I visited a maker of pneumatic components that supplies builders of small assembly machines. They want a pneumatic rotary table for their catalogue: a compact unit that swings a gripper arm between two stations. Their customers now bolt stops and buffers round a bare actuator, which costs space and setting time.

- Volume: 20,000 a year. Factory cost aim: 95 euros without switches.
- Swing: 190°, with no outside stops. Each end is set separately on the machine, by at least 45°.
- Torque: 3.2 N m at 0.6 MPa. The air is filtered and unlubricated, 0.1 to 0.6 MPa.
- Speed: 90° in 0.2 to 0.7 s. Load inertia is up to 0.0009 kg m² at the fastest and 0.0115 kg m² at the slowest.
- Table load: 20 kg; 196 N sideways at the tool face, 197 N pulling off, 363 N pressing on.
- Room: 85 mm wide and 180 mm long over everything but leads; tool face at most 65 mm above the base. Mass: at most 1.5 kg.
- Two 4 mm hoses pass through the axis.
- Machine side: two bolts 84 mm apart, M8 from above or M10 from below; a 22 H9 centring bore, 3 mm deep; a 4 mm pin 28 mm from the axis.
- Tool side: eight M6 on a 48 mm circle, a 32 H9 recess, a 4 mm pin at radius 23 mm.
- Air: two G1/8 ports, both at one end, with M5 side ports as the alternative.
- 24 V switches for 4 mm round slots report both ends of the swing.
- Use: dry halls, 5 to 50 °C, two shifts, no regreasing.

The maker has lathes, machining centres, gear hobbing, grinding, presses and a moulding shop. It has regular suppliers for forgings, castings, extrusions, sintered parts, springs, heat treatment and plating.

## Design

**What has to be turned, held and stopped**

Turning the load is easy. 90° in 0.2 s needs 2 × 1.57 / 0.2² = 79 rad/s², and with 0.0009 kg m² that is 0.07 N m. The 3.2 N m serves off-centre loads and holding at the ends.

Stopping is harder. If the speed rises evenly, the load arrives at 15.7 rad/s with ½ × 0.0009 × 15.7² = 0.11 J. The slow, heavy case gives 0.116 J. The 196 N at the tool face also tries to tip the shaft.

**Two racks against one pinion**

A vane is the shortest drive. One 30 mm tall round a 16 mm shaft reaches the torque at 20.5 mm radius. But its seal has to run round corners, it pushes the shaft sideways with 0.6 × 30 × 12.5 = 225 N, and adjustable stops would need an arm outside the chamber.

A single rack needs about a 29 mm cylinder. That lifts the tool face by 8 mm, right to the limit of 65, and puts the whole thrust on the pinion's bearings. Two opposed rack pistons, one on each side of the pinion, add their torques and cancel their side forces.

**Pinion size against length**

The pinion has 14 teeth of module 1.25, so its pitch radius is 8.75 mm and 190° takes 29.0 mm of travel. With 21 mm cylinders and 15 N of seal drag per piston, 0.6 MPa gives 2 × (208 − 15) = 386 N. That is 3.4 N m before mesh losses and 3.2 N m after 5%.

Slimmer 16 mm cylinders would need a 16 mm pitch radius and 53 mm of travel. Travel and rack each grow by 24 mm, so the unit becomes about 209 mm long, over the limit of 180.

The small pinion still takes a 9 mm hole for the two hoses, with 3 mm of steel under the teeth. It is 42CrMo4; its teeth are to be induction-hardened, which isn't in the model yet.

**Cylinders beside the mounting bolts**

The cylinders lie 16.5 mm to each side, which leaves 1.7 mm of wall to the 8.6 mm mounting holes, and 1.5 mm at the end of their M10 thread. At 14.5 mm they would break into them. An 8.6 mm hole can be tapped M10 and still passes an M8 bolt.

The body is 103 mm long: a 73 mm piston, 29 mm of travel and 0.5 mm spare at each end. It is an aluminium 6063-T6 extrusion that brings the cylinders, air passages and switch grooves with it. The cost aim decides this: milling the same block from solid would pay for all that metal and cutting time 20,000 times a year. Iron would turn a body of about 0.46 kg into 1.2 kg, against 1.5 kg for the whole unit.

**Holding the table without leaning on the teeth**

A 6906 bearing sits under the table and a 6801 at the pinion's foot, with 32 mm between their centres. With 196 N at the tool face they carry 196 × 50.5 / 32 = 309 N and 113 N. Their static ratings are some 4.5 kN and 0.9 kN. The foot slides in its bearing, so only the upper one locates the shaft axially.

Six M5 screws clamp the upper inner ring between the table and a flange on the pinion. The flange is a separate piece, pressed and keyed on. A 40 mm hob needs about 10 mm to run out of the teeth, and a fixed flange would stand only 5 mm away. Shaping would allow one piece, but hobbing is quicker at this volume.

A retainer ring with six M4 screws holds the outer ring against the 197 N pull.

**Both stops at the port end**

The pistons move in opposite directions, so one of them arrives at the port end at each end of the swing. Both M10 × 1 shock absorbers therefore fit in the port cover. Putting them at the two ends of one piston would add 34 mm and make 195 mm.

The absorber's nose is the positive stop. One turn shifts the end by 6.5°, and a nut locks it. The absorbers lie 14.5 mm out, 2 mm inside the cylinders' axes, so that their 18 mm seal washers clear the 15 mm flats of the ports. The pistons are therefore struck off centre, and their wear rings take the small tilt.

The load brings 0.116 J, but the air keeps pushing over the 6 mm stroke: 386 × 6 mm = 2.3 J. The absorber bought must be rated for both together.

**Crossing the air over**

Each port has to feed the near end of its own cylinder and the far end of the other. A 3 mm passage runs along the body on each side. Two ducts in the blind cover lead across, closed by a screwed-down plate. Outside pipes would need fittings at the blind end.

Air enters through 1.3 mm throttles. At the fastest swing's average of 69 mm/s a cylinder takes 24 cm³/s, which is 18 m/s in the throttle, so the user's flow controls set the speed.

The covers are die-cast aluminium A380, since ducts, chambers and pockets then cost no cutting. Their sealing faces are milled. The gaskets are moulded nitrile with beads 1.8 mm high, squeezed to 1.4 mm, or 22%.

**Pistons that keep their seals out of the gear room**

The pistons are turned from stainless steel 303, with the rack cut into them. At the end of travel the seal groove is still 17.3 mm from the middle, and the opening to the gears ends at 9.0 mm. The blind-end seal sits on a separate retainer, which also traps a ring magnet.

Both switches sit in grooves on one side and read one piston at its two ends. Their leads leave through notches in the port cover. Acetal wear rings guide the pistons.

**Assembly and service**

1. Dowels and the lower bearing go into the body.
2. Each piston slides in from the port end on an M3 setting rod, until its empty groove stands out of the blind end. The second seal is fitted there and the piston is drawn back. No seal crosses the gear opening.
3. The rods hold both pistons 15 mm deep while the pinion, flange and main bearing are lowered in, with the timing pin pointing at the retainer's M4 hole at 180°.
4. Retainer, table, covers, absorbers and switches follow.

Absorbers and switches are replaced from outside. The 5 g of grease is meant for life.

**Check against the brief**

- Swing: met, 190°. Setting range: met, up to 95° at each end against 45°.
- Torque: to be tested. 3.2 N m needs losses of no more than 5%; at 14% it is 2.9 N m, and the cylinders must grow to 22 mm.
- Lowest air: to be tested. 0.1 MPa leaves 2 × (34.6 − 15) × 8.75 = 343 N mm against some 70 needed, if the seals drag no more at the start.
- Speed and inertia: to be tested. The load brings only 0.11 and 0.116 J, but with the air's push the absorber bought must take 2.4 J a stop.
- 196, 197 and 363 N: met. The upper bearing's 0.6 × 309 + 0.5 × 363 = 367 N stands against 4.5 kN, and each retainer screw takes 33 N.
- 20 kg: met by the bearings, as it weighs 196 N. But 0.0115 kg m² allows a radius of gyration of only 24 mm at that mass, so a wider load needs outside stops and a slower swing.
- Room: met, at 75.4 of 85 mm wide, about 161 of 180 mm long and 57 of 65 mm to the tool face. Mass: met, 1.29 of 1.5 kg.
- Hoses: met, 9 mm clear for 2 × 4 mm.
- Machine, tool, port and switch interfaces: met as given.
- Temperature: nitrile suits it, being good for about −20 to 100 °C. Two-shift life without regreasing: to be tested, above all because the racks are not hardened. Their teeth bear some 430 MPa at 193 N, so 303 must be shown to last under that or give way to a hardened steel.
- Cost: not costed; quotes must be set against the 95 euros before release. The extrusion, the die-cast covers, the hobbed pinion and the bought bearings serve it.

The blind cover is tight. Less than 0.5 mm of metal stands outside its screw counterbores at the outer face, and 0.8 mm lies between the upper screw holes and the plate's recess. They keep the cover inside the body's section, but both stay open: M4 screws would thicken these walls, if their clamping force suffices.

design.py (build123d, millimetres) builds the pieces and their assembly, and ends with product, the parts list, where each made piece names the folder of its shop programs. Part 1 of 2:

FILE: design.py
"""Pneumatic rotary table, size 30: two opposed rack pistons swing a hollow pinion and its table through 190 degrees."""

from math import acos, atan2, copysign, cos, degrees, hypot, pi, radians, sin, sqrt, tan

from build123d import *


# Threads: major diameter, pitch, tap drill
M2_5, M3 = (2.5, 0.45, 2.05), (3, 0.5, 2.5)
M4, M5, M6, M10, M10_FINE = (4, 0.7, 3.3), (5, 0.8, 4.2), (6, 1, 5), (10, 1.5, 8.6), (10, 1, 9)
G_EIGHTH = (9.728, 0.907, 8.8)  # ISO 228 G1/8
m2_5_clear, m4_clear, m5_clear = 2.8, 4.5, 5.5
edge_break, lead_in = 0.3, 0.5
boss_under, bore_over = 0.04, 0.02  # keep h9 and H9 registers inside their fields after anodising

# Swing and gearing
swing = 190
pose = -16  # from mid-swing
slot_at_mid = 202.5  # where the table's pin slot points at mid-swing
module, teeth, shift, pressure_angle, backlash = 1.25, 14, 0.3, 20, 0.06
pitch_r = module * teeth / 2
tip_r, root_r = pitch_r + module * (1 + shift), pitch_r - module * (1.25 - shift)
mm_per_degree = radians(pitch_r)  # one turn of an absorber moves the end by 6.5 degrees
stroke = swing * mm_per_degree
hollow_d = 9

# Body
body_w, body_l, body_h, body_chamfer = 70, 103, 40, 0.5
channel_w, channel_depth = 27, 0.5
bore_d, bore_x, bore_z = 21, 16.5, 18.5
bore_lead = 0.5  # 30 degree lead-in for the seals
passage_d, passage_x, passage_z = 3, 26.7, 29
groove_d, groove_mouth, groove_x, groove_zs = 4.2, 3, 32.8, (11.3, 25.2)  # round groove for 4 mm switches
flute_w, flute_depth = 6, 1
mount_y, mount_cbore_d, mount_cbore_depth, mount_thread = 42, 14, 8.5, 15
top_hole_x, top_thread, top_drill = 18.5, 8, 9.6
slot_w, slot_l, slot_depth = 4 + bore_over, 5.5, 4.5  # 4 H9 pin seats
top_slot_r, top_slot_angle, base_slot_r = 39, -45, 28
centring_d, centring_depth = 22 + bore_over, 3  # 22 H9
gear_room_d, lip_d, flange_room_d, flange_room_z = 21.6, 18.5, 43, 30.3
cover_thread, cover_drill = 8.7, 10
ring_thread, ring_drill = 7.6, 8.7

# Bearings
main_bore, main_od, main_w, main_z = 30, 47, 9, 34  # 6906
main_inner_od, main_outer_id = 35, 42.5
foot_bore, foot_od, foot_w, foot_z = 12, 21, 5, 4  # 6801
foot_inner_od, foot_outer_id, foot_seat_d = 14.9, 18.3, foot_od - 0.01

# Covers: x across, y up from the base, z outward from the sealing face
cover_w, cover_h, cover_t, cover_corner, cover_round = 69.6, 39.2, 12, 1.2, 0.5
outer_draft, core_draft, face_stock = 1, 3, 0.7
notch_d = 4.4
upper_screw_x, lower_screw_x, screw_inset = 12.75, 27.3, 5.6
cover_screws = [(side * x, z) for x, z in ((upper_screw_x, body_h - screw_inset), (lower_screw_x, screw_inset)) for side in (-1, 1)]
cover_cbore_d, cover_cbore_depth, cover_cbore_break = 9.2, 5.5, 0.15
cover_pin_d, cover_pin_x, cover_pin_z = 2.5, 21.5, 3.5  # two dowels, midway between edge and recess, keep each cover's beads on their lands
cover_pins = [(side * cover_pin_x, cover_pin_z) for side in (-1, 1)]
cover_pin_press_d, cover_pin_hole_d = cover_pin_d - 0.01, cover_pin_d + 0.07  # in the body and in the covers
port_cover_h, outer_stock = 39.6, 0.3  # its outer face is milled: the ports and the absorbers' washers seal on it
core_stock, recess_stock = 0.5, 0.3  # a side, in cored holes and in the plate's recess
pocket_depth, side_pocket_depth, pocket_corner = 8.5, 6, 1.1
# Pockets that keep the castings' walls even, by the corners of their right halves
side_pocket = [(30.7, 15), (33.3, 15), (33.3, 21.3), (30.7, 21.3)]
blind_pockets = [[(0, 30.5), (7, 30.5), (7, 37.5), (0, 37.5)], [(28.3, 34.3), (33, 32.5), (33, 37.8), (28.3, 37.8)]]
port_pockets = [[(0, 20.8), (2.3, 20.8), (4.3, 26), (7, 29.5), (7, 37.5), (0, 37.5)],
                [(0, 1.8), (16.5, 1.8), (16.5, 4.5), (11.5, 4.5), (4.6, 10.5), (2.3, 16.2), (0, 16.2)]]
low_pocket = [(-3.2, 2), (14, 2), (14, 4.5), (7, 7.2), (-3.2, 7.2)]  # whole, beside the plate's lower ear
recess_pockets = [(26, 16.2, 8, 3.2, 80), (20.2, 12.6, 10.4, 3.6, 90), (-25.8, 13.4, 6, 2.2, -57), (-17.6, 28.9, 4.6, 2.2, 0),
                  (17.2, 29, 4, 2.2, 0), (-16, 7.8, 7, 2.2, 0), (14.5, 7.9, 4.5, 2.2, 0)]  # slots behind the plate: x, y, length, width, angle
# Beads are squeezed 22% (13 to 30% at the limits), in milled grooves that they fill to 79%
bead_w, bead_h, bead_groove_w, bead_groove_depth = 1.1, 1.8, 1.8, 1.4
pip_d, pip_h, pip_count = bead_groove_w + 0.2, 0.8, 10  # pips centre each loop in its groove and hold it there
bead_r, port_bead_r, bead_neck_r = 11.9, 6.1, 6  # the port gasket's path round a bore and round its port
passage_bead_r, gasket_web_t, gasket_play, gasket_pip_angles = 2.6, 0.8, 0.2, (-95, -50, 0, 110)
chamber_r, absorber_boss_d, chamber_wall = 9.8, 13.2, 1.2
duct_w, duct_bead_r, duct_rise = 2.4, 3.1, 4.5  # a 1 mm wall stands between each duct and its seal's groove
duct_x, duct_z = passage_x - 0.5, passage_z - 0.5
duct_a = [(duct_x, duct_z), (20.5, bore_z + duct_rise), (-13, bore_z + duct_rise)]  # each passage crosses to the other bore
duct_b = [(-duct_x, duct_z), (-19, bore_z - duct_rise), (13, bore_z - duct_rise)]
plate_t, plate_play, plate_waist, plate_hole_d = 2.28, 0.2, 20, 2.3  # screwed down, it gives 0.04 over a live duct
lobe_r, ear_r, ear_l, ear_fillet = 3.9, 3.9, 6, 1.2  # the recess round each passage and each of the plate's screws
notch_wall, recess_corner = 1, 3.5  # the recess gives way to the upper switch notches
plate_screws = [(-22.5, 34.6), (22.5, 34.6), (-8.5, 5.4)]  # the lower ear is off centre, so the plate goes in one way up only
plate_screw_l, plate_screw_head_d, plate_screw_head_h, plate_thread, plate_drill = 6, 4.3, 1, 4.6, 5.4
plate_recess = bead_groove_depth + plate_t
port_x, port_z = 25, 32
port_thread, port_drill = 9.4, 10.8  # ISO 16030 G1/8: a flat 15 across, and 8 of full thread behind the tap's lead
# Two bays at the foot of each port's wall pass the air round a fitting or plug: one to the side port, one over the bore
bay_d, bay_h, bay_offset = 7, 3, 2.7
toward_side_port, toward_bore = 20, degrees(atan2(bore_z - port_z, bore_x - port_x))
throttle_d, throttle_offset = 1.3, 5.5  # one throttle into the near bore, one into the passage
side_port_z, side_port_out, side_seat_x, side_seat_d, side_thread = 33.5, 6.5, 34.4, 8.5, 5.5
plug_af, plug_head, plug_shank, plug_slot_w, plug_slot_depth = 7, 2.8, 4.7, 1, 1.2  # its tip stops 0.3 short of the end port's fitting
plug_gasket_d, plug_gasket_t = 7.8, 0.5
plug_blank_d = M5[0] - 0.65 * M5[1]  # the shank before its thread is rolled
plug_head_profile = [(4.1, 0), (4.1, plug_head - 0.4), (3.4, plug_head), (0, plug_head)]
blind_end = Plane.XZ.offset(body_l / 2).location
port_end = Rot(0, 0, 180) * blind_end
side_ports = [Pos(side * side_seat_x, side_port_z, side_port_out) * Rot(0, side * 90, 0) for side in (-1, 1)]

# Shock absorbers, M10 x 1
absorber_x, absorber_l, absorber_stroke, absorber_rod_d = 14.5, 46.7, 6, 3
absorber_end_d, absorber_nose, absorber_tail, absorber_rod_inside = 8.8, 2, 5, 8
absorber_key, absorber_key_depth = 2.5, 3  # a hexagon key in its base sets it, and holds it while the nut is locked
seal_washer_d, seal_washer_t = 18, 2
nut_af, nut_h, nut_flange_d, nut_flange_t = 14, 8.5, 17.5, 1.2

# Bearing retainer
ring_gap = 0.2  # it bears on the outer ring, clear of the body, and so clamps any ring 9 +0/-0.12 wide
ring_d, ring_h, ring_bore = 67 - boss_under, 6.5 - ring_gap, 43  # 67 h9
ring_z = body_h + ring_gap
ring_recess = main_z + main_w - ring_z
ring_screw_r, ring_screw_angles = 28, (-45, 0, 45, 135, 180, 225)
ring_cbore_d, ring_cbore_depth = 7.5, 3
index_count = 4

# Table: z = 0 under its disc
table_d, table_t, table_z, table_chamfer = 65 - boss_under, 10, 47, 1  # 65 h9
recess_d, recess_depth, well_d = 32 + bore_over, 4.5, 31  # 32 H9
tool_hole_r, tool_hole_count, table_slot_r = 24, 8, 23
tool_hole_start = 180 / tool_hole_count
hub_d, shoulder_d, shoulder_h = 41, 34.5, 0.5
hub_h = table_z - main_z - main_w
table_spigot_d, table_spigot_h = main_bore - 0.02, 3.2  # stops 0.3 short of the pinion, so the screws clamp the inner ring
table_screw_r, table_screw_count, table_screw_start = 10, 6, 7.5
dowel_d, dowel_l, dowel_r, dowel_angle, dowel_depth = 3, 8, 11.5, -22.5, 5  # the timing mark: it points along -x at mid-swing
dowel_press_d, dowel_slip_d = dowel_d - 0.01, dowel_d + 0.02
tick_cutter_d, tick_depth = 1.191, 0.15  # round-bottomed marks
tick_lengths = {0: 4.8, **dict.fromkeys((2, 4, 6, 8, 37, 39, 41, 43), 3.5), **dict.fromkeys(range(10, 40, 5), 4.2)}  # by degrees past a tapped hole

# Pinion and its flange: z = 0 at the pinion's foot
journal_d, neck_d, pinion_spigot_d = foot_bore - 0.01, 14.8, main_bore + 0.01  # the foot floats in its bearing
journal_l, teeth_from, teeth_to, tooth_lead = 5.2, 6, 22, 1.5  # the teeth's ends are chamfered to enter the racks
flange_t, pinion_spigot_h, relief_r = 3, 5.5, 0.5
flange_bore, flange_press = 13, 0.03  # H7/s6; the flange is a piece of its own, so that the hob runs out freely
flange_seat_d = flange_bore + flange_press
key_w, key_l, key_floor, key_play = 2, 6, 5.5, 0.1  # DIN 6885 A, in line with a tooth
flange_top = main_z - foot_z
flange_under = flange_top - flange_t
pinion_l = flange_top + pinion_spigot_h
key_z = pinion_l - lead_in - edge_break - key_l / 2

# Pistons: z = 0 in the middle of the rack, +z toward the port cover, teeth toward +x
piston_d, piston_half, rack_half, rack_gaps = 20.5, 36.5, 23.5, 11
rack_line = bore_x - pitch_r - shift * module
wear_groove_d, wear_groove_at, wear_groove_w = 18.8, 27.6, 3.2
seal_groove_d, seal_groove_at, seal_groove_w = 15, 31.8, 3
wear_ring_d, wear_ring_w, wear_ring_gap = 20.8, 3, 1.5
seal_w, seal_lip, seal_flare, seal_hollow = 2.5, 0.9, 0.25, 1.2
magnet_d, magnet_bore, magnet_t, magnet_play = 19, 12, 3, 0.1
stem_d, stem_play, stem_l = 6, 0.03, 12.7
stem_ring_cord, gland_d, gland_depth = 1, 7.6, 1.3  # an O-ring shuts the way along the stem
push_ring_d, push_ring_t, push_ring_h, push_room_d, push_room_depth = 12, 0.25, 1, 12.5, 3
setting_hole_x, setting_thread, setting_drill = -5, 5, 6  # M3 opposite the teeth, for the rod that sets the rack's roll and depth
fitting_depth = 35  # how far the setting rod pushes a piston in to have its second seal fitted
stop_y = piston_half + stroke / 2

# Ratings
usual_mpa, top_mpa, seal_drag = 0.5, 0.6, 15  # drag of one piston's seals, N
rated_thrust, peak_thrust = (round(2 * (mpa * pi * bore_d ** 2 / 4 - seal_drag)) for mpa in (usual_mpa, top_mpa))  # both pistons: 316 and 386 N
top_torque = 3200  # N mm: the peak thrust at the pitch radius, less 5% in the greased meshes and guides

# Switches and label
switch_d, switch_l, switch_rib, switch_screw_at, switch_senses_at = 4, 22, 2.8, 2.5, 6
lamp_l, lamp_w, lamp_depth, lamp_at = 2.4, 1.6, 0.2, 10  # the window of its indicator lamp
set_screw_d, set_screw_l = 2.5, 4
switch_x = groove_x + 0.15  # its set screw presses it out against the groove's lips
lead_d, connector_d, connector_l, connector_x, connector_ys = 2.6, 9, 32, -14, (82, 93)
label_l, label_h, label_t, label_corner, label_y, label_z = 38, 8, 0.1, 1, 30, 34

ON_BASE = (Align.CENTER, Align.CENTER, Align.MIN)
HANGING = (Align.CENTER, Align.CENTER, Align.MAX)


def polar(r, angle):
    return r * cos(radians(angle)), r * sin(radians(angle))


def half_section(*points):
    """A closed outline of (radius, z) points, to revolve about Z."""
    with BuildSketch(Plane.XZ) as section:
        with BuildLine():
            Polyline(*points, close=True)
        make_face()
    return section.sketch


def tapped_hole(thread, thread_depth, drill_depth):
    """A countersunk thread and its tap drill, at the active locations."""
    major, _, core = thread
    CounterSinkHole(major / 2, major / 2 + edge_break, thread_depth, 90)
    Cylinder(core / 2, drill_depth, align=HANGING, mode=Mode.SUBTRACT)


def mouth_chamfer(d):
    """A 45 degree chamfer on a hole's mouth, at the active locations."""
    Cone(d / 2, d / 2 + edge_break, edge_break, align=HANGING, mode=Mode.SUBTRACT)


def dowel_hole(d):
    """A reamed, chamfered hole for a parallel pin, at the active locations."""
    Cylinder(d / 2, dowel_depth, align=HANGING, mode=Mode.SUBTRACT)
    mouth_chamfer(d)


def hex_socket(key, depth):
    """The room for a hexagon key under z = 0, with its countersunk mouth and conical floor."""
    with BuildPart() as socket:
        with BuildSketch():
            RegularPolygon(key / 2, 6, major_radius=False, rotation=30)
        extrude(amount=-depth)
        revolve(half_section((0, 0), (0.65 * key, 0), (0.48 * key, -0.1 * key), (0.48 * key, -depth), (0, -depth - 0.2 * key)), Axis.Z)
    return socket.part


def body_section(stock=0.0, bore_stock=0.0):
    """The extruded section; stock is left on top and base, bore_stock in the cylinders."""
    with BuildSketch() as section:
        with Locations((0, body_h / 2)):
            Rectangle(body_w, body_h + 2 * stock)
        chamfer(section.vertices(), body_chamfer + stock)
        with Locations((0, body_h + (stock - channel_depth) / 2)):
            Trapezoid(channel_w + 2 * stock, channel_depth + stock, 45, rotation=180, mode=Mode.SUBTRACT)
        for side in (-1, 1):
            with Locations((side * (body_w - flute_depth) / 2, bore_z)):
                Trapezoid(flute_w, flute_depth, 60, rotation=side * 90, mode=Mode.SUBTRACT)
            with Locations([(side * groove_x, z) for z in groove_zs]):
                Circle(groove_d / 2, mode=Mode.SUBTRACT)
            with Locations([(side * body_w / 2, z) for z in groove_zs]):
                Rectangle(groove_d, groove_mouth, mode=Mode.SUBTRACT)
            with Locations((side * bore_x, bore_z)):
                Circle(bore_d / 2 - bore_stock, mode=Mode.SUBTRACT)
            with Locations((side * passage_x, passage_z)):
                Circle(passage_d / 2, mode=Mode.SUBTRACT)
    return section.sketch


def make_body():
    section = body_section()
    foot_top = foot_z + foot_w
    with BuildPart() as body:
        extrude(Plane.XZ * section, body_l / 2, both=True)
        # Chamfers across the ends of top and base
        with Locations([(0, side * body_l / 2, z) for side in (-1, 1) for z in (0, body_h)]):
            Box(body_w, body_chamfer * sqrt(2), body_chamfer * sqrt(2), rotation=(45, 0, 0), mode=Mode.SUBTRACT)
        # Centring bore, both bearing seats and the gear room between them
        revolve(half_section(
            (0, 0), (centring_d / 2 + edge_break, 0), (centring_d / 2, edge_break), (centring_d / 2, centring_depth),
            (lip_d / 2, centring_depth), (lip_d / 2, foot_z), (foot_seat_d / 2, foot_z), (foot_seat_d / 2, foot_top - edge_break),
            (gear_room_d / 2, foot_top), (gear_room_d / 2, flange_room_z), (flange_room_d / 2, flange_room_z),
            (flange_room_d / 2, main_z), (main_od / 2, main_z), (main_od / 2, body_h - edge_break),
            (main_od / 2 + edge_break, body_h), (0, body_h)), Axis.Z, mode=Mode.SUBTRACT)
        # Mounting holes: for M8 bolts from above or M10 from below
        with Locations([(0, side * mount_y, body_h) for side in (-1, 1)]):
            CounterBoreHole(M10[2] / 2, mount_cbore_d / 2, mount_cbore_depth)
        with Locations([Pos(0, side * mount_y) * Rot(180, 0, 0) for side in (-1, 1)]):
            tapped_hole(M10, mount_thread, body_h)
        with Locations((0, 0, body_h)):
            with GridLocations(2 * top_hole_x, 2 * mount_y, 2, 2):
                tapped_hole(M6, top_thread, top_drill)
            with Locations([polar(ring_screw_r, angle) for angle in ring_screw_angles]):
                tapped_hole(M4, ring_thread, ring_drill)
        # Pin seats in top and base
        with BuildSketch(Plane.XY.offset(body_h)):
            with PolarLocations(top_slot_r, 1, top_slot_angle):
                SlotOverall(slot_l, slot_w)
        extrude(amount=-slot_depth, mode=Mode.SUBTRACT)
        with BuildSketch():
            with Locations((0, -base_slot_r)):
                SlotOverall(slot_l, slot_w, rotation=90)
        extrude(amount=slot_depth, mode=Mode.SUBTRACT)
        # Both ends: cover screws, dowels and the cylinders' lead-ins
        with Locations(blind_end, port_end):
            with Locations(cover_screws):
                tapped_hole(M5, cover_thread, cover_drill)
            with Locations(cover_pins):
                dowel_hole(cover_pin_press_d)
            with Locations((-bore_x, bore_z), (bore_x, bore_z)):
                Cone(bore_d / 2, bore_d / 2 + bore_lead, bore_lead / tan(radians(30)), align=HANGING, mode=Mode.SUBTRACT)
    return body.part


def teardrops():
    """Two drop shapes, each round a bore and its passage."""
    big, small = bead_r + bead_groove_w / 2, lobe_r
    reach = hypot(passage_x - bore_x, passage_z - bore_z)
    nx, ny = polar(1, degrees(acos((big - small) / reach)))
    with BuildSketch() as drop:
        with BuildLine():
            back = ThreePointArc((big * nx, big * ny), (-big, 0), (big * nx, -big * ny))
            tip = ThreePointArc((reach + small * nx, -small * ny), (reach + small, 0), (reach + small * nx, small * ny))
            Line(back @ 1, tip @ 0)
            Line(tip @ 1, back @ 0)
        make_face()
    with BuildSketch() as pair:
        for side in (-1, 1):
            with Locations((side * bore_x, bore_z)):
                add(drop.sketch, rotation=degrees(atan2(passage_z - bore_z, side * (passage_x - bore_x))))
    return pair.sketch


def plate_outline(play, ears=plate_screws):
    """The blind cover's recess, with an ear for each screw, less play all round."""
    drops = teardrops()
    with BuildSketch() as outline:
        add(drops)
        with Locations((0, bore_z)):
            Rectangle(2 * bore_x, plate_waist)
        for x, y in ears:
            with Locations((x, y + copysign(ear_l / 2, bore_z - y))):
                SlotCenterToCenter(ear_l, 2 * ear_r, rotation=90)
        with Locations((-groove_x, groove_zs[1]), (groove_x, groove_zs[1])):
            Circle(notch_d / 2 + notch_wall, mode=Mode.SUBTRACT)
        offset(amount=-recess_corner)
        offset(amount=recess_corner + ear_fillet)
        offset(amount=-ear_fillet - play)
    return outline.sketch


def ducts(width):
    """Bands of that width along the two cross-over ducts."""
    with BuildSketch() as bands:
        for path in (duct_a, duct_b):
            with BuildLine():
                FilletPolyline(*path, radius=5)
                offset(amount=width / 2)
            make_face()
    return bands.sketch


def rounded_pockets(halves, whole=()):
    with BuildSketch() as pockets:
        for corners in halves:
            Polygon(*corners, align=None)
        mirror(about=Plane.YZ)
        for corners in whole:
            Polygon(*corners, align=None)
        fillet(pockets.vertices(), pocket_corner)
    return pockets.sketch


def cored_hole(d, depth):
    """A drafted hole that leaves stock for a drill of d, at the active locations."""
    mouth = d / 2 - core_stock
    Cone(mouth - depth * tan(radians(core_draft)), mouth, depth, align=HANGING, mode=Mode.SUBTRACT)


def cover_blank(height, stock=0.0):
    """What both die castings share: drafted outline, switch notches, rounded face (with that stock), cored screw holes and side pockets."""
    with BuildPart() as blank:
        with BuildSketch(Plane.XY.offset(-face_stock)) as outline:
            with Locations((0, body_h / 2)):
                RectangleRounded(cover_w, height, cover_corner)
            with Locations([(side * (groove_x + notch_d / 2), z) for side in (-1, 1) for z in groove_zs]):
                SlotCenterToCenter(notch_d, notch_d, mode=Mode.SUBTRACT)
            lips = outline.vertices().filter_by_position(Axis.Y, groove_zs[0] - notch_d, groove_zs[1] + notch_d)
            fillet([v for v in lips if abs(v.X) > groove_x + 1], 0.8)
        extrude(amount=cover_t + stock + face_stock)
        draft(blank.faces().filter_by(Plane.XY, reverse=True), Plane.XY.offset(-face_stock), outer_draft)
        fillet(blank.faces().sort_by(Axis.Z)[-1].edges(), cover_round)
        with Locations([(x, y, cover_t + stock) for x, y in cover_screws]):
            cored_hole(cover_cbore_d - 0.4, cover_cbore_depth + stock - face_stock)
        with Locations([Pos(x, y, -face_stock) * Rot(180, 0, 0) for x, y in cover_screws]):
            cored_hole(m5_clear, cover_t - cover_cbore_depth + 2 * face_stock)
        add(die_core(rounded_pockets([side_pocket]), side_pocket_depth), mode=Mode.SUBTRACT)
    return blank.part


def die_core(sketch, depth, start=-face_stock):
    """The drafted die steel that forms a pocket from start down to depth under the sealing face."""
    root = Plane.XY.offset(start)
    with BuildPart() as cores:
        for face in (root * sketch).faces():
            with BuildPart() as core:
                extrude(face, depth - start, dir=(0, 0, 1))
                draft(core.faces().filter_by(Plane.XY, reverse=True), root, core_draft)
                fillet(core.faces().sort_by(Axis.Z)[-1].edges(), cover_round)
    return cores.part


def tied_loops(outside, inside, tie):
    """The two loops between those outlines, joined in the middle by a tie of that size."""
    with BuildSketch() as loops:
        add(outside)
        with Locations((0, bore_z)):
            Rectangle(*tie)
        add(inside, mode=Mode.SUBTRACT)
    return loops.sketch


def duct_bead(width):
    """The plate seal's loops round both ducts."""
    return tied_loops(ducts(2 * duct_bead_r + width), ducts(2 * duct_bead_r - width), (width, 2 * duct_rise))


def port_rooms(grow):
    """Two rooms, each round a bore and its port; grow is measured from the port gasket's path."""
    with BuildSketch() as rooms:
        for centre, r in (((bore_x, bore_z), bead_r), ((port_x, port_z), port_bead_r)):
            with Locations(centre):
                Circle(r + bead_neck_r)
        offset(amount=grow - bead_neck_r)
        mirror(about=Plane.YZ)
    return rooms.sketch


def port_bead(width):
    """The port gasket's loops."""
    return tied_loops(port_rooms(width / 2), port_rooms(-width / 2), (2 * bore_x, width))


def by_ports(r, angle):
    """The place at r and angle from the right port, and its mirror image."""
    dx, dz = polar(r, angle)
    return [(side * (port_x + dx), port_z + dz) for side in (-1, 1)]


def faced_cover(casting):
    """A casting cut to its thickness, with the holes for its screws and dowels."""
    with BuildPart() as cover:
        add(casting)
        Box(2 * body_w, 2 * body_w, cover_t, align=ON_BASE, mode=Mode.INTERSECT)
        with Locations([(x, y, cover_t) for x, y in cover_screws]):
            CounterSinkHole(cover_cbore_d / 2, cover_cbore_d / 2 + cover_cbore_break, cover_cbore_depth, 90)
            Hole(m5_clear / 2)
        with Locations([Pos(x, y) * Rot(180, 0, 0) for x, y in cover_pins]):
            dowel_hole(cover_pin_hole_d)
    return cover.part


def blind_cover_casting():
    """Hollowed for plate and gasket, and for the two ducts"""
    floor = plate_recess - recess_stock
    with BuildSketch() as slots:
        for x, y, length, width, angle in recess_pockets:
            with Locations((x, y)):
                SlotOverall(length, width, rotation=angle)
    with BuildPart() as casting:
        add(cover_blank(cover_h))
        add(die_core(plate_outline(recess_stock), floor), mode=Mode.SUBTRACT)
        add(die_core(ducts(duct_w), pocket_depth, floor - cover_round), mode=Mode.SUBTRACT)
        add(die_core(rounded_pockets(blind_pockets, [low_pocket]), pocket_depth), mode=Mode.SUBTRACT)
        add(die_core(slots.sketch, pocket_depth, floor - cover_round), mode=Mode.SUBTRACT)
    return casting.part


def make_blind_cover():
    faced, recess, groove = faced_cover(blind_cover_casting()), plate_outline(0), duct_bead(bead_groove_w)
    with BuildPart() as cover:
        add(faced)
        extrude(recess, plate_recess, dir=(0, 0, 1), mode=Mode.SUBTRACT)
        extrude(groove, plate_recess + bead_groove_depth, dir=(0, 0, 1), mode=Mode.SUBTRACT)
        with Locations([Pos(x, y, plate_recess) * Rot(180, 0, 0) for x, y in plate_screws]):
            tapped_hole(M2_5, plate_thread, plate_drill)
    return cover.part


def port_cover_casting():
    outer = cover_t + outer_stock
    # An air chamber round each absorber's boss, walled off from the port's bay
    with BuildSketch() as chambers:
        with Locations((bore_x, bore_z)):
            Circle(chamber_r)
        with Locations((absorber_x, bore_z)):
            Circle(absorber_boss_d / 2, mode=Mode.SUBTRACT)
        with Locations((absorber_x - 2.5, bore_z)):
            Rectangle(bore_d, bore_d, align=(Align.MAX, Align.CENTER), mode=Mode.SUBTRACT)
        with Locations(by_ports(bay_offset, toward_bore)):
            Circle(bay_d / 2 + chamber_wall, mode=Mode.SUBTRACT)
        fillet(chambers.vertices(), pocket_corner)
        mirror(about=Plane.YZ)
    with BuildPart() as casting:
        add(cover_blank(port_cover_h, outer_stock))
        add(die_core(rounded_pockets(port_pockets), pocket_depth), mode=Mode.SUBTRACT)
        add(die_core(chambers.sketch, pocket_depth), mode=Mode.SUBTRACT)
        for side in (-1, 1):
            with Locations((side * port_x, port_z, outer)):
                cored_hole(G_EIGHTH[2], port_drill + outer_stock - face_stock)
            with Locations(Pos(side * absorber_x, bore_z, outer), Pos(side * absorber_x, bore_z, -face_stock) * Rot(180, 0, 0)):
                cored_hole(M10_FINE[2], (outer + face_stock) / 2)
    return casting.part


def make_port_cover():
    faced, groove = faced_cover(port_cover_casting()), port_bead(bead_groove_w)
    bay_z = cover_t - port_thread
    with BuildPart() as cover:
        add(faced)
        extrude(groove, bead_groove_depth, dir=(0, 0, 1), mode=Mode.SUBTRACT)
        with Locations((0, 0, cover_t)):
            with Locations((-absorber_x, bore_z), (absorber_x, bore_z)):
                tapped_hole(M10_FINE, cover_t, cover_t)
            with Locations((-port_x, port_z), (port_x, port_z)):
                tapped_hole(G_EIGHTH, port_thread, port_drill)
        with Locations([(x, y, bay_z) for angle in (toward_side_port, toward_bore) for x, y in by_ports(bay_offset, angle)]):
            Cylinder(bay_d / 2, bay_h, align=ON_BASE, mode=Mode.SUBTRACT)
        with Locations((-passage_x, passage_z), (passage_x, passage_z), *by_ports(throttle_offset, toward_bore)):
            Cylinder(throttle_d / 2, bay_z, align=ON_BASE, mode=Mode.SUBTRACT)
        # Spot-faced M5 side ports, which open into the end ports' bays
        with Locations(side_ports):
            Cylinder(side_seat_d / 2, 1, align=ON_BASE, mode=Mode.SUBTRACT)
            tapped_hole(M5, side_thread, side_seat_x - port_x)
    return cover.part


def make_inner_plate():
    outline = plate_outline(plate_play)
    with BuildPart() as plate:
        extrude(outline, plate_t, dir=(0, 0, 1))
        with Locations(duct_a[0], duct_a[-1], duct_b[0], duct_b[-1]):
            Hole(plate_hole_d / 2)
        with Locations(plate_screws):
            Hole(m2_5_clear / 2)
    return plate.part


def make_blind_gasket():
    """Beads round each bore and passage and along the waist, on a web whose pips grip the wall of the recess."""
    outline = plate_outline(gasket_play, ears=())
    rings = ((bore_x, bore_z, bead_r), (passage_x, passage_z, passage_bead_r))
    pips = [Vector(bore_x, bore_z) + polar(bead_r, angle) for angle in gasket_pip_angles]
    pips += [Vector(passage_x, passage_z) + polar(lobe_r - bead_groove_w / 2, angle) for angle in (0, 60)]
    with BuildPart() as gasket:
        with BuildSketch(Plane.XY.offset((bead_h - gasket_web_t) / 2)):
            add(outline)
            with Locations([(side * pip.X, pip.Y) for pip in pips for side in (-1, 1)]):
                Circle(pip_d / 2)
        extrude(amount=gasket_web_t)
        with BuildSketch() as beads:
            with Locations((0, bore_z)):
                with GridLocations(0, plate_waist - bead_groove_w, 1, 2):
                    Rectangle(2 * bore_x, bead_w)
            for grow, mode in ((bead_w / 2, Mode.ADD), (-bead_w / 2, Mode.SUBTRACT)):
                for x, z, r in rings:
                    with Locations((-x, z), (x, z)):
                        Circle(r + grow, mode=mode)
            fillet([v for v in beads.vertices() if round(v.Y, 3) not in (bore_z, passage_z)], 0.5)
        extrude(amount=bead_h)
        for x, z, r in rings:
            with Locations((-x, z), (x, z)):
                Hole(r - bead_w / 2 - gasket_play)
    return gasket.part


def groove_seal(bead, rooms):
    """A bead of that outline, with pips spread along its path round the rooms."""
    with BuildPart() as seal:
        extrude(bead, bead_h, dir=(0, 0, 1))
        with BuildSketch(Plane.XY.offset((bead_h - pip_h) / 2)):
            with Locations([room.outer_wire() @ ((i + 0.5) / pip_count) for room in rooms.faces() for i in range(pip_count)]):
                Circle(pip_d / 2)
        extrude(amount=pip_h)
    return seal.part


def make_plate_seal():
    return groove_seal(duct_bead(bead_w), ducts(2 * duct_bead_r))


def make_port_gasket():
    return groove_seal(port_bead(bead_w), port_rooms(0))


def make_side_plug():
    with BuildPart() as plug:
        with BuildSketch():
            RegularPolygon(plug_af / 2, 6, major_radius=False)
        extrude(amount=plug_head)
        revolve(half_section(*plug_head_profile, (0, 0)), Axis.Z, mode=Mode.INTERSECT)
        revolve(half_section(
            (0, 0), (plug_blank_d / 2, 0), (plug_blank_d / 2, -M5[1]), (M5[0] / 2, -M5[1]), (M5[0] / 2, lead_in - plug_shank),
            (M5[0] / 2 - lead_in, -plug_shank), (0, -plug_shank)), Axis.Z)
        with Locations((0, 0, plug_head)):
            Box(2 * plug_af, plug_slot_w, plug_slot_depth, align=HANGING, mode=Mode.SUBTRACT)
    return plug.part


def make_bearing_retainer():
    with BuildPart() as ring:
        revolve(half_section(
            (main_od / 2 + edge_break, 0), (ring_d / 2 - edge_break, 0), (ring_d / 2, edge_break), (ring_d / 2, ring_h - lead_in),
            (ring_d / 2 - lead_in, ring_h), (ring_bore / 2 + edge_break, ring_h), (ring_bore / 2, ring_h - edge_break),
            (ring_bore / 2, ring_recess), (main_od / 2, ring_recess), (main_od / 2, edge_break)), Axis.Z)
        with Locations([(*polar(ring_screw_r, angle), ring_h) for angle in ring_screw_angles]):
            CounterBoreHole(m4_clear / 2, ring_cbore_d / 2, ring_cbore_depth)
        # Index lines, which run over the top edge as nicks
        with PolarLocations((ring_d + tick_cutter_d) / 2 - tick_depth, index_count):
            Hole(tick_cutter_d / 2)
        with Locations((0, 0, ring_h)):
            with PolarLocations(ring_d / 2 - tick_depth, index_count):
                Hole(tick_cutter_d / 2, lead_in)
    return ring.part


def make_table():
    foot = -hub_h - table_spigot_h
    with BuildPart() as table:
        revolve(half_section(
            (hollow_d / 2 + edge_break, foot), (table_spigot_d / 2 - lead_in, foot), (table_spigot_d / 2, foot + lead_in),
            (table_spigot_d / 2, -hub_h), (shoulder_d / 2, -hub_h), (shoulder_d / 2, shoulder_h - hub_h), (hub_d / 2, shoulder_h - hub_h),
            (hub_d / 2, 0), (table_d / 2 - lead_in, 0), (table_d / 2, lead_in), (table_d / 2, table_t - table_chamfer),
            (table_d / 2 - table_chamfer, table_t), (recess_d / 2 + table_chamfer, table_t), (recess_d / 2, table_t - table_chamfer),
            (recess_d / 2, table_t - recess_depth), (well_d / 2, table_t - recess_depth - lead_in), (well_d / 2, 0),
            (hollow_d / 2 + edge_break, 0), (hollow_d / 2, -edge_break), (hollow_d / 2, foot + edge_break)), Axis.Z)
        with Locations((0, 0, table_t)):
            with PolarLocations(tool_hole_r, tool_hole_count, tool_hole_start):
                tapped_hole(M6, table_t, table_t)
        with BuildSketch(Plane.XY.offset(table_t)):
            with Locations((table_slot_r, 0)):
                SlotOverall(slot_l, slot_w)
        extrude(amount=-slot_depth, mode=Mode.SUBTRACT)
        with PolarLocations(table_screw_r, table_screw_count, table_screw_start):
            Hole(m5_clear / 2)
        with Locations(Pos(*polar(dowel_r, dowel_angle), foot) * Rot(180, 0, 0)):
            dowel_hole(dowel_slip_d)
        # Angle scale
        for length in sorted(set(tick_lengths.values())):
            with BuildSketch():
                for angle in (a for a in tick_lengths if tick_lengths[a] == length):
                    with PolarLocations((table_d + tick_cutter_d) / 2 - tick_depth, tool_hole_count, tool_hole_start + angle):
                        Circle(tick_cutter_d / 2)
            extrude(amount=length, mode=Mode.SUBTRACT)
    return table.part


def tooth_outline():
    """One involute tooth, pointing along +X."""
    alpha = radians(pressure_angle)
    base_r = pitch_r * cos(alpha)
    half_at_base = (module * (pi / 2 + 2 * shift * tan(alpha)) - backlash) / (2 * pitch_r) + tan(alpha) - alpha
    rolls = [tan(acos(base_r / tip_r)) * step / 6 for step in range(1, 7)]
    flank = [polar(base_r * hypot(1, roll), degrees(half_at_base - roll + atan2(roll, 1))) for roll in rolls]
    foot = polar(root_r - 0.1, degrees(half_at_base) + 2)
    with BuildSketch() as tooth:
        with BuildLine():
            involute = Spline(*flank)
            TangentArc(flank[0], foot, tangent=-(involute % 0))
            mirror(about=Plane.XZ)
            ThreePointArc(flank[-1], (tip_r, 0), (flank[-1][0], -flank[-1][1]))
            Line(foot, (foot[0], -foot[1]))
        make_face()
    return tooth.sketch


def reliefs(*places):
    """Run-outs for the grinding wheel at those (radius, z) places, to revolve about Z"""
    with BuildSketch(Plane.XZ) as grooves:
        with Locations(*places):
            Circle(relief_r)
    return grooves.sketch


def make_pinion():
    tooth = tooth_outline()
    with BuildPart() as pinion:
        revolve(half_section(
            (hollow_d / 2 + edge_break, 0), (journal_d / 2 - lead_in, 0), (journal_d / 2, lead_in), (journal_d / 2, journal_l),
            (neck_d / 2, journal_l), (neck_d / 2, flange_under), (flange_seat_d / 2, flange_under),
            (flange_seat_d / 2, pinion_l - lead_in), (flange_seat_d / 2 - lead_in, pinion_l),
            (hollow_d / 2 + edge_break, pinion_l), (hollow_d / 2, pinion_l - edge_break), (hollow_d / 2, edge_break)), Axis.Z)
        revolve(reliefs((journal_d / 2, journal_l - relief_r), (flange_seat_d / 2, flange_under + relief_r)), Axis.Z, mode=Mode.SUBTRACT)
        with BuildSketch(Plane.XY.offset(teeth_from)):
            Circle(root_r)
            with PolarLocations(0, teeth):
                add(tooth)
            Circle(hollow_d / 2, mode=Mode.SUBTRACT)
        extrude(amount=teeth_to - teeth_from)
        revolve(half_section(
            (tip_r - tooth_lead, teeth_from), (tip_r + tooth_lead, teeth_from), (tip_r + tooth_lead, teeth_from + 2 * tooth_lead)), Axis.Z, mode=Mode.SUBTRACT)
        with BuildSketch(Plane.YZ.offset(key_floor)):
            with Locations((0, key_z)):
                SlotOverall(key_l, key_w, rotation=90)
        extrude(amount=key_w, mode=Mode.SUBTRACT)
    return pinion.part


def make_pinion_flange():
    """Carries the main bearing and takes the table's screws and pin; it shares the pinion's origin."""
    bore_r = flange_bore / 2
    with BuildPart() as flange:
        revolve(half_section(
            (bore_r + edge_break, flange_under), (shoulder_d / 2, flange_under), (shoulder_d / 2, flange_top), (pinion_spigot_d / 2, flange_top),
            (pinion_spigot_d / 2, pinion_l - lead_in), (pinion_spigot_d / 2 - lead_in, pinion_l), (bore_r + edge_break, pinion_l),
            (bore_r, pinion_l - edge_break), (bore_r, flange_under + edge_break)), Axis.Z)
        revolve(reliefs((pinion_spigot_d / 2, flange_top + relief_r)), Axis.Z, mode=Mode.SUBTRACT)
        Box(key_floor + key_w + key_play, key_w, pinion_l, align=(Align.MIN, Align.CENTER, Align.MIN), mode=Mode.SUBTRACT)
        with Locations((0, 0, pinion_l)):
            with PolarLocations(table_screw_r, table_screw_count, slot_at_mid + table_screw_start):
                tapped_hole(M5, flange_t + pinion_spigot_h, flange_t + pinion_spigot_h)
            with Locations(polar(dowel_r, slot_at_mid + dowel_angle)):
                dowel_hole(dowel_press_d)
    return flange.part


def piston_head(way):
    """The wear ring's and the seal's grooves and the end land, as (radius, z) points; way is 1 at the port end, -1 at the other."""
    points = []
    for d, at, width in ((wear_groove_d, wear_groove_at, wear_groove_w), (seal_groove_d, seal_groove_at, seal_groove_w)):
        points += [(piston_d / 2, at), (d / 2, at), (d / 2, at + width), (piston_d / 2, at + width)]
    points += [(piston_d / 2, piston_half - lead_in), (piston_d / 2 - lead_in, piston_half)]
    return [(r, way * z) for r, z in points]


def make_piston():
    stem_r, stem_end = (stem_d - stem_play) / 2, -rack_half - stem_l
    gap_w = module * (pi / 2 + 2 * tan(radians(pressure_angle))) + backlash
    with BuildPart() as piston:
        revolve(half_section(
            (0, stem_end), (stem_r - lead_in, stem_end), (stem_r, stem_end + lead_in), (stem_r, -rack_half),
            (piston_d / 2 - edge_break, -rack_half), (piston_d / 2, edge_break - rack_half), *piston_head(1), (0, piston_half)), Axis.Z)
        # The flat at the teeth's tips, then the gaps
        with Locations((rack_line + module, 0, 0)):
            Box(piston_d, piston_d, 2 * rack_half, align=(Align.MIN, Align.CENTER, Align.CENTER), mode=Mode.SUBTRACT)
        with BuildSketch(Plane.XZ):
            with Locations((rack_line - module / 8, 0)):
                with GridLocations(0, pi * module, 1, rack_gaps):
                    Trapezoid(gap_w, 2.25 * module, 90 - pressure_angle, rotation=90)
        extrude(amount=piston_d / 2, both=True, mode=Mode.SUBTRACT)
        with Locations((setting_hole_x, 0, piston_half)):
            tapped_hole(M3, setting_thread, setting_drill)
    return piston.part


def make_seal_retainer():
    """Traps the magnet and carries the blind end's wear ring and seal; it shares the piston's origin."""
    hub_r, flange_z = (magnet_bore - magnet_play) / 2, -rack_half - magnet_t - magnet_play
    with BuildPart() as retainer:
        revolve(half_section(
            (stem_d / 2, -rack_half - gland_depth), (gland_d / 2, -rack_half - gland_depth), (gland_d / 2, -rack_half - edge_break),
            (gland_d / 2 + edge_break, -rack_half), (hub_r - edge_break, -rack_half),
            (hub_r, -rack_half - edge_break), (hub_r, flange_z), (piston_d / 2, flange_z), *piston_head(-1), (push_room_d / 2, -piston_half),
            (push_room_d / 2, push_room_depth - piston_half), (stem_d / 2, push_room_depth - piston_half)), Axis.Z)
    return retainer.part


def make_wear_ring():
    with BuildPart() as ring:
        with BuildSketch():
            Circle(wear_ring_d / 2)
            Circle(wear_groove_d / 2, mode=Mode.SUBTRACT)
            with Locations((wear_ring_d / 2, 0)):
                Rectangle(wear_ring_d / 2, wear_ring_gap, mode=Mode.SUBTRACT)
        extrude(amount=wear_ring_w)
    return ring.part


def make_piston_seal():
    """A U-cup with its heel on z = 0, as moulded: both lips flare past the faces that they press on, and the outer one is bevelled."""
    inner, outer = seal_groove_d / 2 - seal_flare, bore_d / 2 + seal_flare
    middle = (inner + outer) / 2
    with BuildPart() as seal:
        revolve(half_section(
            (seal_groove_d / 2, 0), (piston_d / 2, 0), (outer, seal_w - 0.6), (outer, seal_w - edge_break), (outer - edge_break, seal_w), (outer - seal_lip, seal_w),
            (middle + 0.3, seal_w - seal_hollow), (middle - 0.3, seal_w - seal_hollow), (inner + seal_lip, seal_w),
            (inner, seal_w), (inner, seal_w - 0.4)), Axis.Z)
    return seal.part


def make_label():
    with BuildPart() as label:
        with BuildSketch():
            RectangleRounded(label_l, label_h, label_corner)
        extrude(amount=label_t)
    return label.part


# Bought parts


def make_washer(bore, outside, thickness):
    with BuildPart() as washer:
        Cylinder(outside / 2, thickness, align=ON_BASE)
        Hole(bore / 2)
    return washer.part


def make_o_ring(bore, cord):
    with BuildPart() as ring:
        Torus((bore + cord) / 2, cord / 2)
    return ring.part


def make_inner_ring(bore, outside, width):
    with BuildPart() as ring:
        Cylinder(outside / 2, width, align=ON_BASE)
        Hole(bore / 2)
        chamfer(ring.edges().filter_by(GeomType.CIRCLE).group_by(SortBy.RADIUS)[0], edge_break)
    return ring.part


def make_outer_ring(shield_bore, bore, outside, width):
    """The outer ring with balls and shields as one solid"""
    with BuildPart() as ring:
        Cylinder(outside / 2, width, align=ON_BASE)
        chamfer(ring.edges().filter_by(GeomType.CIRCLE), edge_break)
        Hole(shield_bore / 2 + 0.05)
        with Locations((0, 0, 0), (0, 0, width)):
            Cylinder(bore / 2, 2 * edge_break, mode=Mode.SUBTRACT)
    return ring.part


def make_socket_screw(d, length, head_d, head_h, key):
    socket = hex_socket(key, 0.55 * head_h)
    with BuildPart() as screw:
        Cylinder(head_d / 2, head_h, align=ON_BASE)
        fillet(screw.edges().sort_by(Axis.Z)[-1], 0.12 * d)
        Cylinder(d / 2, length, align=HANGING)
        chamfer(screw.edges().sort_by(Axis.Z)[0], 0.12 * d)
        with Locations((0, 0, head_h)):
            add(socket, mode=Mode.SUBTRACT)
    return screw.part


def make_plate_screw():
    """Its low head lies in the gasket's gap, 0.4 clear of the body."""
    with BuildPart() as screw:
        Cylinder(plate_screw_head_d / 2, plate_screw_head_h, align=ON_BASE)
        fillet(screw.edges().sort_by(Axis.Z)[-1], lead_in)
        Cylinder(M2_5[0] / 2, plate_screw_l, align=HANGING)
        chamfer(screw.edges().sort_by(Axis.Z)[0], edge_break)
        with BuildSketch(Plane.XY.offset(plate_screw_head_h)):
            for angle in (0, 90):
                Rectangle(2.2, 0.5, rotation=angle)
        extrude(amount=-0.8, mode=Mode.SUBTRACT)
    return screw.part


def make_key():
    with BuildPart() as key:
        with BuildSketch(Plane.YZ):
            SlotOverall(key_l, key_w, rotation=90)
        extrude(amount=key_w)
    return key.part


def make_set_screw():
    with BuildPart() as screw:
        Cylinder(set_screw_d / 2, set_screw_l, align=HANGING)
        chamfer(screw.edges().sort_by(Axis.Z)[0], edge_break)
        with BuildSketch():
            RegularPolygon(0.65, 6, major_radius=False)
        extrude(amount=-1.5, mode=Mode.SUBTRACT)
    return screw.part


def make_dowel(d):
    with BuildPart() as dowel:
        Cylinder(d / 2, dowel_l, align=ON_BASE)
        chamfer(dowel.edges().filter_by(GeomType.CIRCLE), 0.1 * d)
    return dowel.part


def make_push_on_ring():
    rim_r, grip_r = push_ring_d / 2 - 1.5, (stem_d - stem_play) / 2
    with BuildPart() as ring:
        revolve(half_section(
            (push_ring_d / 2, 0), (push_ring_d / 2, push_ring_t), (rim_r, push_ring_t), (grip_r, push_ring_h),
            (grip_r, push_ring_h - push_ring_t), (rim_r, 0)), Axis.Z)
        with PolarLocations(grip_r, 6):
            Box(2.6, 0.6, 2 * push_ring_h, mode=Mode.SUBTRACT)
    return ring.part


def make_absorber_case():
    """Its nose, on z = 0, is the piston's end stop."""
    end_r, thread_r = absorber_end_d / 2, M10_FINE[0] / 2
    flank, thread_end = thread_r - end_r, absorber_l - absorber_tail
    socket = hex_socket(absorber_key, absorber_key_depth)
    with BuildPart() as case:
        revolve(half_section(
            (0, 0), (end_r, 0), (end_r, absorber_nose), (thread_r, absorber_nose + flank), (thread_r, thread_end - flank), (end_r, thread_end),
            (end_r, absorber_l - lead_in), (end_r - lead_in, absorber_l), (0, absorber_l)), Axis.Z)
        with Locations((0, 0, absorber_l)):
            add(socket, mode=Mode.SUBTRACT)
        Cylinder(absorber_rod_d / 2 + 0.02, absorber_rod_inside + absorber_stroke, align=ON_BASE, mode=Mode.SUBTRACT)
    return case.part


def make_absorber_rod():
    with BuildPart() as rod:
        with Locations((0, 0, -absorber_stroke)):
            Cylinder(absorber_rod_d / 2, absorber_stroke + absorber_rod_inside, align=ON_BASE)
        chamfer(rod.edges().sort_by(Axis.Z)[0], edge_break)
    return rod.part


def make_seal_washer():
    """Steel ring and rubber lip as one solid, as it lies on the thread"""
    with BuildPart() as washer:
        Cylinder(seal_washer_d / 2, seal_washer_t, align=ON_BASE)
        fillet(washer.edges().filter_by(GeomType.CIRCLE), lead_in)
        Hole(M10_FINE[0] / 2)
    return washer.part


def make_lock_nut():
    with BuildPart() as nut:
        with BuildSketch():
            RegularPolygon(nut_af / 2, 6, major_radius=False)
        extrude(amount=nut_h)
        Cone(nut_af / 2 - 0.2 + nut_h / tan(radians(30)), nut_af / 2 - 0.2, nut_h, align=ON_BASE, mode=Mode.INTERSECT)
        revolve(half_section(
            (0, 0), (nut_flange_d / 2, 0), (nut_flange_d / 2, nut_flange_t), (nut_af / 2 - 0.2, 2 * nut_flange_t), (0, 2 * nut_flange_t)), Axis.Z)
        Hole(M10_FINE[0] / 2)
    return nut.part

def make_switch():
    """Tip on z = 0, lead toward +z, rib toward -x."""
    with BuildPart() as switch:
        with BuildSketch():
            Circle(switch_d / 2)
            Rectangle(body_w / 2 - switch_x, switch_rib, align=(Align.MAX, Align.CENTER))
        extrude(amount=switch_l)
        with Locations(Pos(0, 0, switch_screw_at) * Rot(0, 90, 0)):
            Hole(set_screw_d / 2)
        with Locations((switch_x - body_w / 2, 0, lamp_at)):
            Box(2 * lamp_depth, lamp_w, lamp_l, mode=Mode.SUBTRACT)
    return switch.part


def make_connector():
    """M8 plug to IEC 61076-2-104, keyed by its three pins; the lead enters at z = 0."""
    with BuildPart() as connector:
        revolve(half_section(
            (0, 0), (2.2, 0), (3, 7), (connector_d / 2, 9), (connector_d / 2, connector_l - 7), (4, connector_l - 7),
            (4, connector_l), (3, connector_l), (3, connector_l - 6), (0, connector_l - 6)), Axis.Z)
        with Locations([(*polar(1.7, angle), connector_l - 6) for angle in (0, 90, 180)]):
            Cylinder(0.5, 5, align=ON_BASE)
    return connector.part


if __name__ == "__main__":
    along_y = Rot(-90, 0, 0)
    flipped = Rot(180, 0, 0)
    travel = pose * mm_per_degree
    pistons = [Pos(bore_x, travel, bore_z) * along_y * Rot(0, 0, 180), Pos(-bore_x, -travel, bore_z) * along_y]
    piston_ends = [place * end for place in pistons for end in (Location(), flipped)]
    absorbers = [Pos(side * absorber_x, stop_y, bore_z) * along_y for side in (1, -1)]
    washers = [Pos(side * absorber_x, body_l / 2 + cover_t, bore_z) * along_y for side in (1, -1)]
    on_pinion = Pos(0, 0, foot_z) * Rot(0, 0, pose)
    on_table = Pos(0, 0, table_z) * Rot(0, 0, slot_at_mid + pose)
    switch_ys = [end * stroke / 2 - rack_half - magnet_t / 2 - switch_senses_at for end in (-1, 1)]  # at the magnet's two end places
    switches = [Pos(-switch_x, y, z) * along_y for y, z in zip(switch_ys, groove_zs)]
    set_screws = [Pos(groove_d / 2 - groove_x - set_screw_l, y + switch_screw_at, z) * Rot(0, -90, 0) for y, z in zip(switch_ys, groove_zs)]

    piston, seal_retainer, wear_ring, piston_seal = make_piston(), make_seal_retainer(), make_wear_ring(), make_piston_seal()
    magnet, push_on_ring = make_washer(magnet_bore, magnet_d, magnet_t), make_push_on_ring()
    stem_ring = make_o_ring(stem_d, stem_ring_cord)
    cover_screw, table_screw = make_socket_screw(5, 14, 8.5, 5, 4), make_socket_screw(5, 16, 8.5, 5, 4)
    ring_screw, plate_screw = make_socket_screw(4, 10, 7, 2.8, 2.5), make_plate_screw()
    dowel, cover_pin = make_dowel(dowel_d), make_dowel(cover_pin_d)
    absorber_case, absorber_rod, seal_washer, lock_nut = make_absorber_case(), make_absorber_rod(), make_seal_washer(), make_lock_nut()
    side_plug, plug_gasket = make_side_plug(), make_washer(M5[0], plug_gasket_d, plug_gasket_t)
    switch, set_screw, connector = make_switch(), make_set_screw(), make_connector()

    assembly = Compound(children=[
        Location() * make_body(),  # Body-1
        blind_end * make_blind_cover(),  # Blind cover-1
        blind_end * Pos(0, 0, (bead_groove_depth - bead_h) / 2) * make_blind_gasket(),  # Blind gasket-1
        blind_end * Pos(0, 0, bead_groove_depth) * make_inner_plate(),  # Inner plate-1
        blind_end * Pos(0, 0, plate_recess + (bead_groove_depth - bead_h) / 2) * make_plate_seal(),  # Plate seal-1
        *[blind_end * Pos(x, y, bead_groove_depth) * flipped * plate_screw for x, y in plate_screws],  # Plate screw
        port_end * make_port_cover(),  # Port cover-1
        port_end * Pos(0, 0, (bead_groove_depth - bead_h) / 2) * make_port_gasket(),  # Port gasket-1
        *[end * Pos(x, y, cover_t - cover_cbore_depth) * cover_screw for end in (blind_end, port_end) for x, y in cover_screws],  # Cover screw
        *[end * Pos(x, y, -dowel_l / 2) * cover_pin for end in (blind_end, port_end) for x, y in cover_pins],  # Cover pin
        *[port_end * place * plug_gasket for place in side_ports],  # Plug gasket
        *[port_end * place * Pos(0, 0, plug_gasket_t) * side_plug for place in side_ports],  # Side plug
        *[place * absorber_case for place in absorbers],  # Absorber case
        *[place * absorber_rod for place in absorbers],  # Absorber rod
        *[place * seal_washer for place in washers],  # Seal washer
        *[place * Pos(0, 0, seal_washer_t) * lock_nut for place in washers],  # Lock nut
        *[place * piston for place in pistons],  # Rack piston
        *[place * Pos(0, 0, -rack_half) * flipped * magnet for place in pistons],  # Magnet
        *[place * Pos(0, 0, stem_ring_cord / 2 - rack_half - gland_depth) * stem_ring for place in pistons],  # Stem O-ring
        *[place * seal_retainer for place in pistons],  # Seal retainer
        *[place * Pos(0, 0, push_room_depth - piston_half) * flipped * push_on_ring for place in pistons],  # Push-on ring
        *[end * Pos(0, 0, wear_groove_at + (wear_groove_w - wear_ring_w) / 2) * wear_ring for end in piston_ends],  # Wear ring
        *[end * Pos(0, 0, seal_groove_at) * piston_seal for end in piston_ends],  # Piston seal
        on_pinion * make_pinion(),  # Pinion-1
        on_pinion * Pos(key_floor, 0, key_z) * make_key(),  # Parallel key-1
        on_pinion * make_pinion_flange(),  # Pinion flange-1
        Pos(0, 0, foot_z) * make_inner_ring(foot_bore, foot_inner_od, foot_w),  # Lower bearing inner ring-1
        Pos(0, 0, foot_z) * make_outer_ring(foot_inner_od, foot_outer_id, foot_od, foot_w),  # Lower bearing outer ring-1
        Pos(0, 0, main_z) * make_inner_ring(main_bore, main_inner_od, main_w),  # Main bearing inner ring-1
        Pos(0, 0, main_z) * make_outer_ring(main_inner_od, main_outer_id, main_od, main_w),  # Main bearing outer ring-1
        Pos(0, 0, ring_z) * make_bearing_retainer(),  # Bearing retainer-1
        *[Pos(*polar(ring_screw_r, angle), ring_z + ring_h - ring_cbore_depth) * ring_screw for angle in ring_screw_angles],  # Retainer screw
        on_table * Pos(*polar(dowel_r, dowel_angle), foot_z + pinion_l - dowel_l / 2 - table_z) * dowel,  # Parallel pin-1
        on_table * make_table(),  # Table-1
        *[on_table * place * table_screw for place in PolarLocations(table_screw_r, table_screw_count, table_screw_start)],  # Table screw
        *[place * switch for place in switches],  # Auto switch
        *[place * set_screw for place in set_screws],  # Switch screw
        *[Pos(connector_x, y, connector_d / 2) * Rot(0, 90, 0) * connector for y in connector_ys],  # Lead plug
        Plane((-body_w / 2, label_y, label_z), (0, -1, 0), (-1, 0, 0)).location * make_label(),  # Label-1
    ])

    def copies(name, first, last):
        return [f"{name}-{number}" for number in range(first, last + 1)]

    def piston_set(n):
        """The copies that slide with piston n."""
        return [f"{name}-{n}" for name in ("Rack piston", "Magnet", "Stem O-ring", "Seal retainer", "Push-on ring")] + [
            *copies("Wear ring", 2 * n - 1, 2 * n), *copies("Piston seal", 2 * n - 1, 2 * n)]

    def piston_steps(n):
        """Each seal enters its own end of the bore heel first, and neither crosses the gear room's window."""
        pushed = [0, body_l / 2 - fitting_depth - piston_half - pistons[n - 1].position.Y, 0]
        return [
            {"group": f"piston {n}", "steps": [
                {"put": [f"Rack piston-{n}"]},
                *[{"put": [f"{name}-{n}"], "from": FRONT, "travel": 20} for name in ("Stem O-ring", "Magnet", "Seal retainer", "Push-on ring")],
                {"put": [f"Wear ring-{2 * n}"], "from": FRONT, "travel": 15},
                *[{"put": [f"{name}-{2 * n - 1}"], "from": BACK, "travel": 15} for name in ("Wear ring", "Piston seal")]]},
            {"put": [f"@piston {n}"], "from": BACK, "travel": 100},
            # The setting rod pushes the piston on until its empty groove stands out of the blind end; the first seal's lip is
            # still 5 short of the window. The second seal is fitted there, and the rod draws the piston back.
            {"put": [f"Piston seal-{2 * n}"], "from": FRONT, "travel": 30, "aside": dict.fromkeys(piston_set(n)[:-1], pushed)}]

    UP, FRONT, BACK, LEFT, RIGHT = [0, 0, 1], [0, -1, 0], [0, 1, 0], [-1, 0, 0], [1, 0, 0]
    clockwise_end, anticlockwise_end = -swing / 2 - pose, swing / 2 - pose
    clockwise_travel, anticlockwise_travel = clockwise_end * mm_per_degree, anticlockwise_end * mm_per_degree
    hands = (("right", 1, 1), ("left", -1, 2))  # name, side, copy number
    degrees_per_mm = 360 / M10_FINE[1]
    setting = degrees_per_mm * stroke / 2  # both absorbers screwed in this far leave no swing
    absorber_out = -degrees_per_mm * (cover_t + seal_washer_t + absorber_nose + absorber_stroke)
    nut_off = degrees_per_mm * (absorber_l - cover_t)
    absorber_name = "hydraulic shock absorber M10x1, 6 mm stroke, spring return"
    port_y = body_l / 2 + cover_t - 1

    product = {
        "name": "Pneumatic rotary table, size 30, with internal shock absorbers",
        "yearly": 20000,
        "pieces": {
            "Body": {"folder": "body", "material": "aluminium 6063-T6", "finish": "anodised aluminium"},
            "Blind cover": {"folder": "blind_cover", "material": "aluminium A380", "finish": "#85827e matt nickel"},
            "Port cover": {"folder": "port_cover", "material": "aluminium A380", "finish": "#85827e matt nickel", "threads": [
                *[{"male": False, "d": M5[0], "pitch": M5[1], "from": [side * side_seat_x, side_port_z, side_port_out],
                   "to": [side * (side_seat_x - side_thread), side_port_z, side_port_out]} for side in (-1, 1)],
                *[{"male": False, "d": M10_FINE[0], "pitch": M10_FINE[1], "from": [side * absorber_x, bore_z, cover_t],
                   "to": [side * absorber_x, bore_z, 0]} for side in (-1, 1)]]},
            "Inner plate": {"folder": "inner_plate", "material": "aluminium 5052-H32", "finish": "aluminium"},
            "Blind gasket": {"folder": "blind_gasket", "material": "rubber NBR", "finish": "black rubber"},
            "Plate seal": {"folder": "plate_seal", "material": "rubber NBR", "finish": "black rubber"},
            "Port gasket": {"folder": "port_gasket", "material": "rubber NBR", "finish": "black rubber"},
            "Side plug": {"folder": "side_plug", "material": "cold-heading steel C10C", "finish": "nickel", "threads": [
                {"male": True, "d": M5[0], "pitch": M5[1], "from": [0, 0, -M5[1]], "to": [0, 0, -plug_shank]}]},
            "Rack piston": {"folder": "rack_piston", "material": "stainless steel 303", "finish": "stainless steel"},
            "Seal retainer": {"folder": "seal_retainer", "material": "aluminium 6061-T6", "finish": "aluminium"},
            "Wear ring": {"folder": "wear_ring", "material": "acetal (POM)", "finish": "white plastic", "flexible": True},
            "Piston seal": {"folder": "piston_seal", "material": "rubber NBR", "finish": "black rubber"},
            "Pinion": {"folder": "pinion", "material": "alloy steel 42CrMo4", "finish": "steel"},
            "Pinion flange": {"folder": "pinion_flange", "material": "alloy steel 42CrMo4", "finish": "steel"},
            "Bearing retainer": {"folder": "bearing_retainer", "material": "aluminium 6061-T6", "finish": "anodised aluminium"},
            "Table": {"folder": "table", "material": "aluminium 6061-T6", "finish": "anodised aluminium"},
            "Label": {"folder": "label", "material": "PET", "finish": "light grey plastic"},
            "Cover screw": {"bought": "ISO4762 M5x14", "material": "stainless steel 304", "finish": "stainless steel"},
            "Table screw": {"bought": "ISO4762 M5x16", "material": "stainless steel 304", "finish": "stainless steel"},
            "Retainer screw": {"bought": "DIN 7984 low-head socket screw M4x10", "material": "alloy steel 42CrMo4", "finish": "blackened steel", "grams": 1.5,
                               "threads": [{"male": True, "d": M4[0], "pitch": M4[1], "from": [0, 0, 0], "to": [0, 0, -10]}]},
            "Plate screw": {"bought": "JCIS No. 0 type 3 cross-recessed pan head screw M2.5x6", "material": "steel", "finish": "zinc steel", "grams": 0.3,
                            "threads": [{"male": True, "d": M2_5[0], "pitch": M2_5[1], "from": [0, 0, 0], "to": [0, 0, -plate_screw_l]}]},
            "Stem O-ring": {"bought": "ORING 6x1", "material": "rubber NBR"},
            "Parallel pin": {"bought": "ISO2338 3x8"},
            "Cover pin": {"bought": "ISO2338 2.5x8"},
            "Parallel key": {"bought": "DIN 6885 A parallel key 2x2x6", "material": "steel C45", "finish": "steel", "grams": 0.2},
            "Switch screw": {"bought": "ISO4026 M2.5x4"},
            "Lower bearing inner ring": {"bought": "BEARING 6801"},
            "Lower bearing outer ring": {"bought": "BEARING 6801"},
            "Main bearing inner ring": {"bought": "deep-groove ball bearing 6906-ZZ, 30x47x9", "material": "bearing steel 100Cr6", "finish": "steel", "grams": 15},
            "Main bearing outer ring": {"bought": "deep-groove ball bearing 6906-ZZ, 30x47x9", "material": "bearing steel 100Cr6", "finish": "steel", "grams": 33},
            "Magnet": {"bought": "bonded NdFeB ring magnet 19x12x3", "material": "magnet", "finish": "dark grey plastic", "grams": 3},
            "Push-on ring": {"bought": "push-on retaining ring for a 6 mm shaft", "material": "spring steel", "finish": "blackened steel", "grams": 0.2},
            "Absorber case": {"bought": absorber_name, "material": "steel", "finish": "blackened steel", "grams": 19, "threads": [
                {"male": True, "d": M10_FINE[0], "pitch": M10_FINE[1], "from": [0, 0, absorber_nose], "to": [0, 0, absorber_l - absorber_tail]}]},
            "Absorber rod": {"bought": absorber_name, "material": "steel", "finish": "chrome", "grams": 1},
            "Seal washer": {"bought": "thread seal washer M10, steel ring with bonded NBR lip", "material": "steel", "finish": "black rubber", "grams": 2},
            "Lock nut": {"bought": "flange nut M10x1, 14 across flats", "material": "steel", "finish": "zinc steel", "grams": 7, "threads": [
                {"male": False, "d": M10_FINE[0], "pitch": M10_FINE[1], "from": [0, 0, 0], "to": [0, 0, nut_h]}]},
            "Plug gasket": {"bought": "M5 port sealing washer, NBR-coated stainless steel", "material": "stainless steel 304", "finish": "black rubber", "grams": 0.1},
            "Auto switch": {"bought": "solid-state magnetic cylinder sensor D-M9P, 24 V 40 mA, 3-wire lead", "material": "PBT-GF30", "finish": "dark grey plastic", "grams": 1,
                            "threads": [{"male": False, "d": set_screw_d, "pitch": 0.45, "from": [-switch_d / 2, 0, switch_screw_at], "to": [switch_d / 2, 0, switch_screw_at]}]},
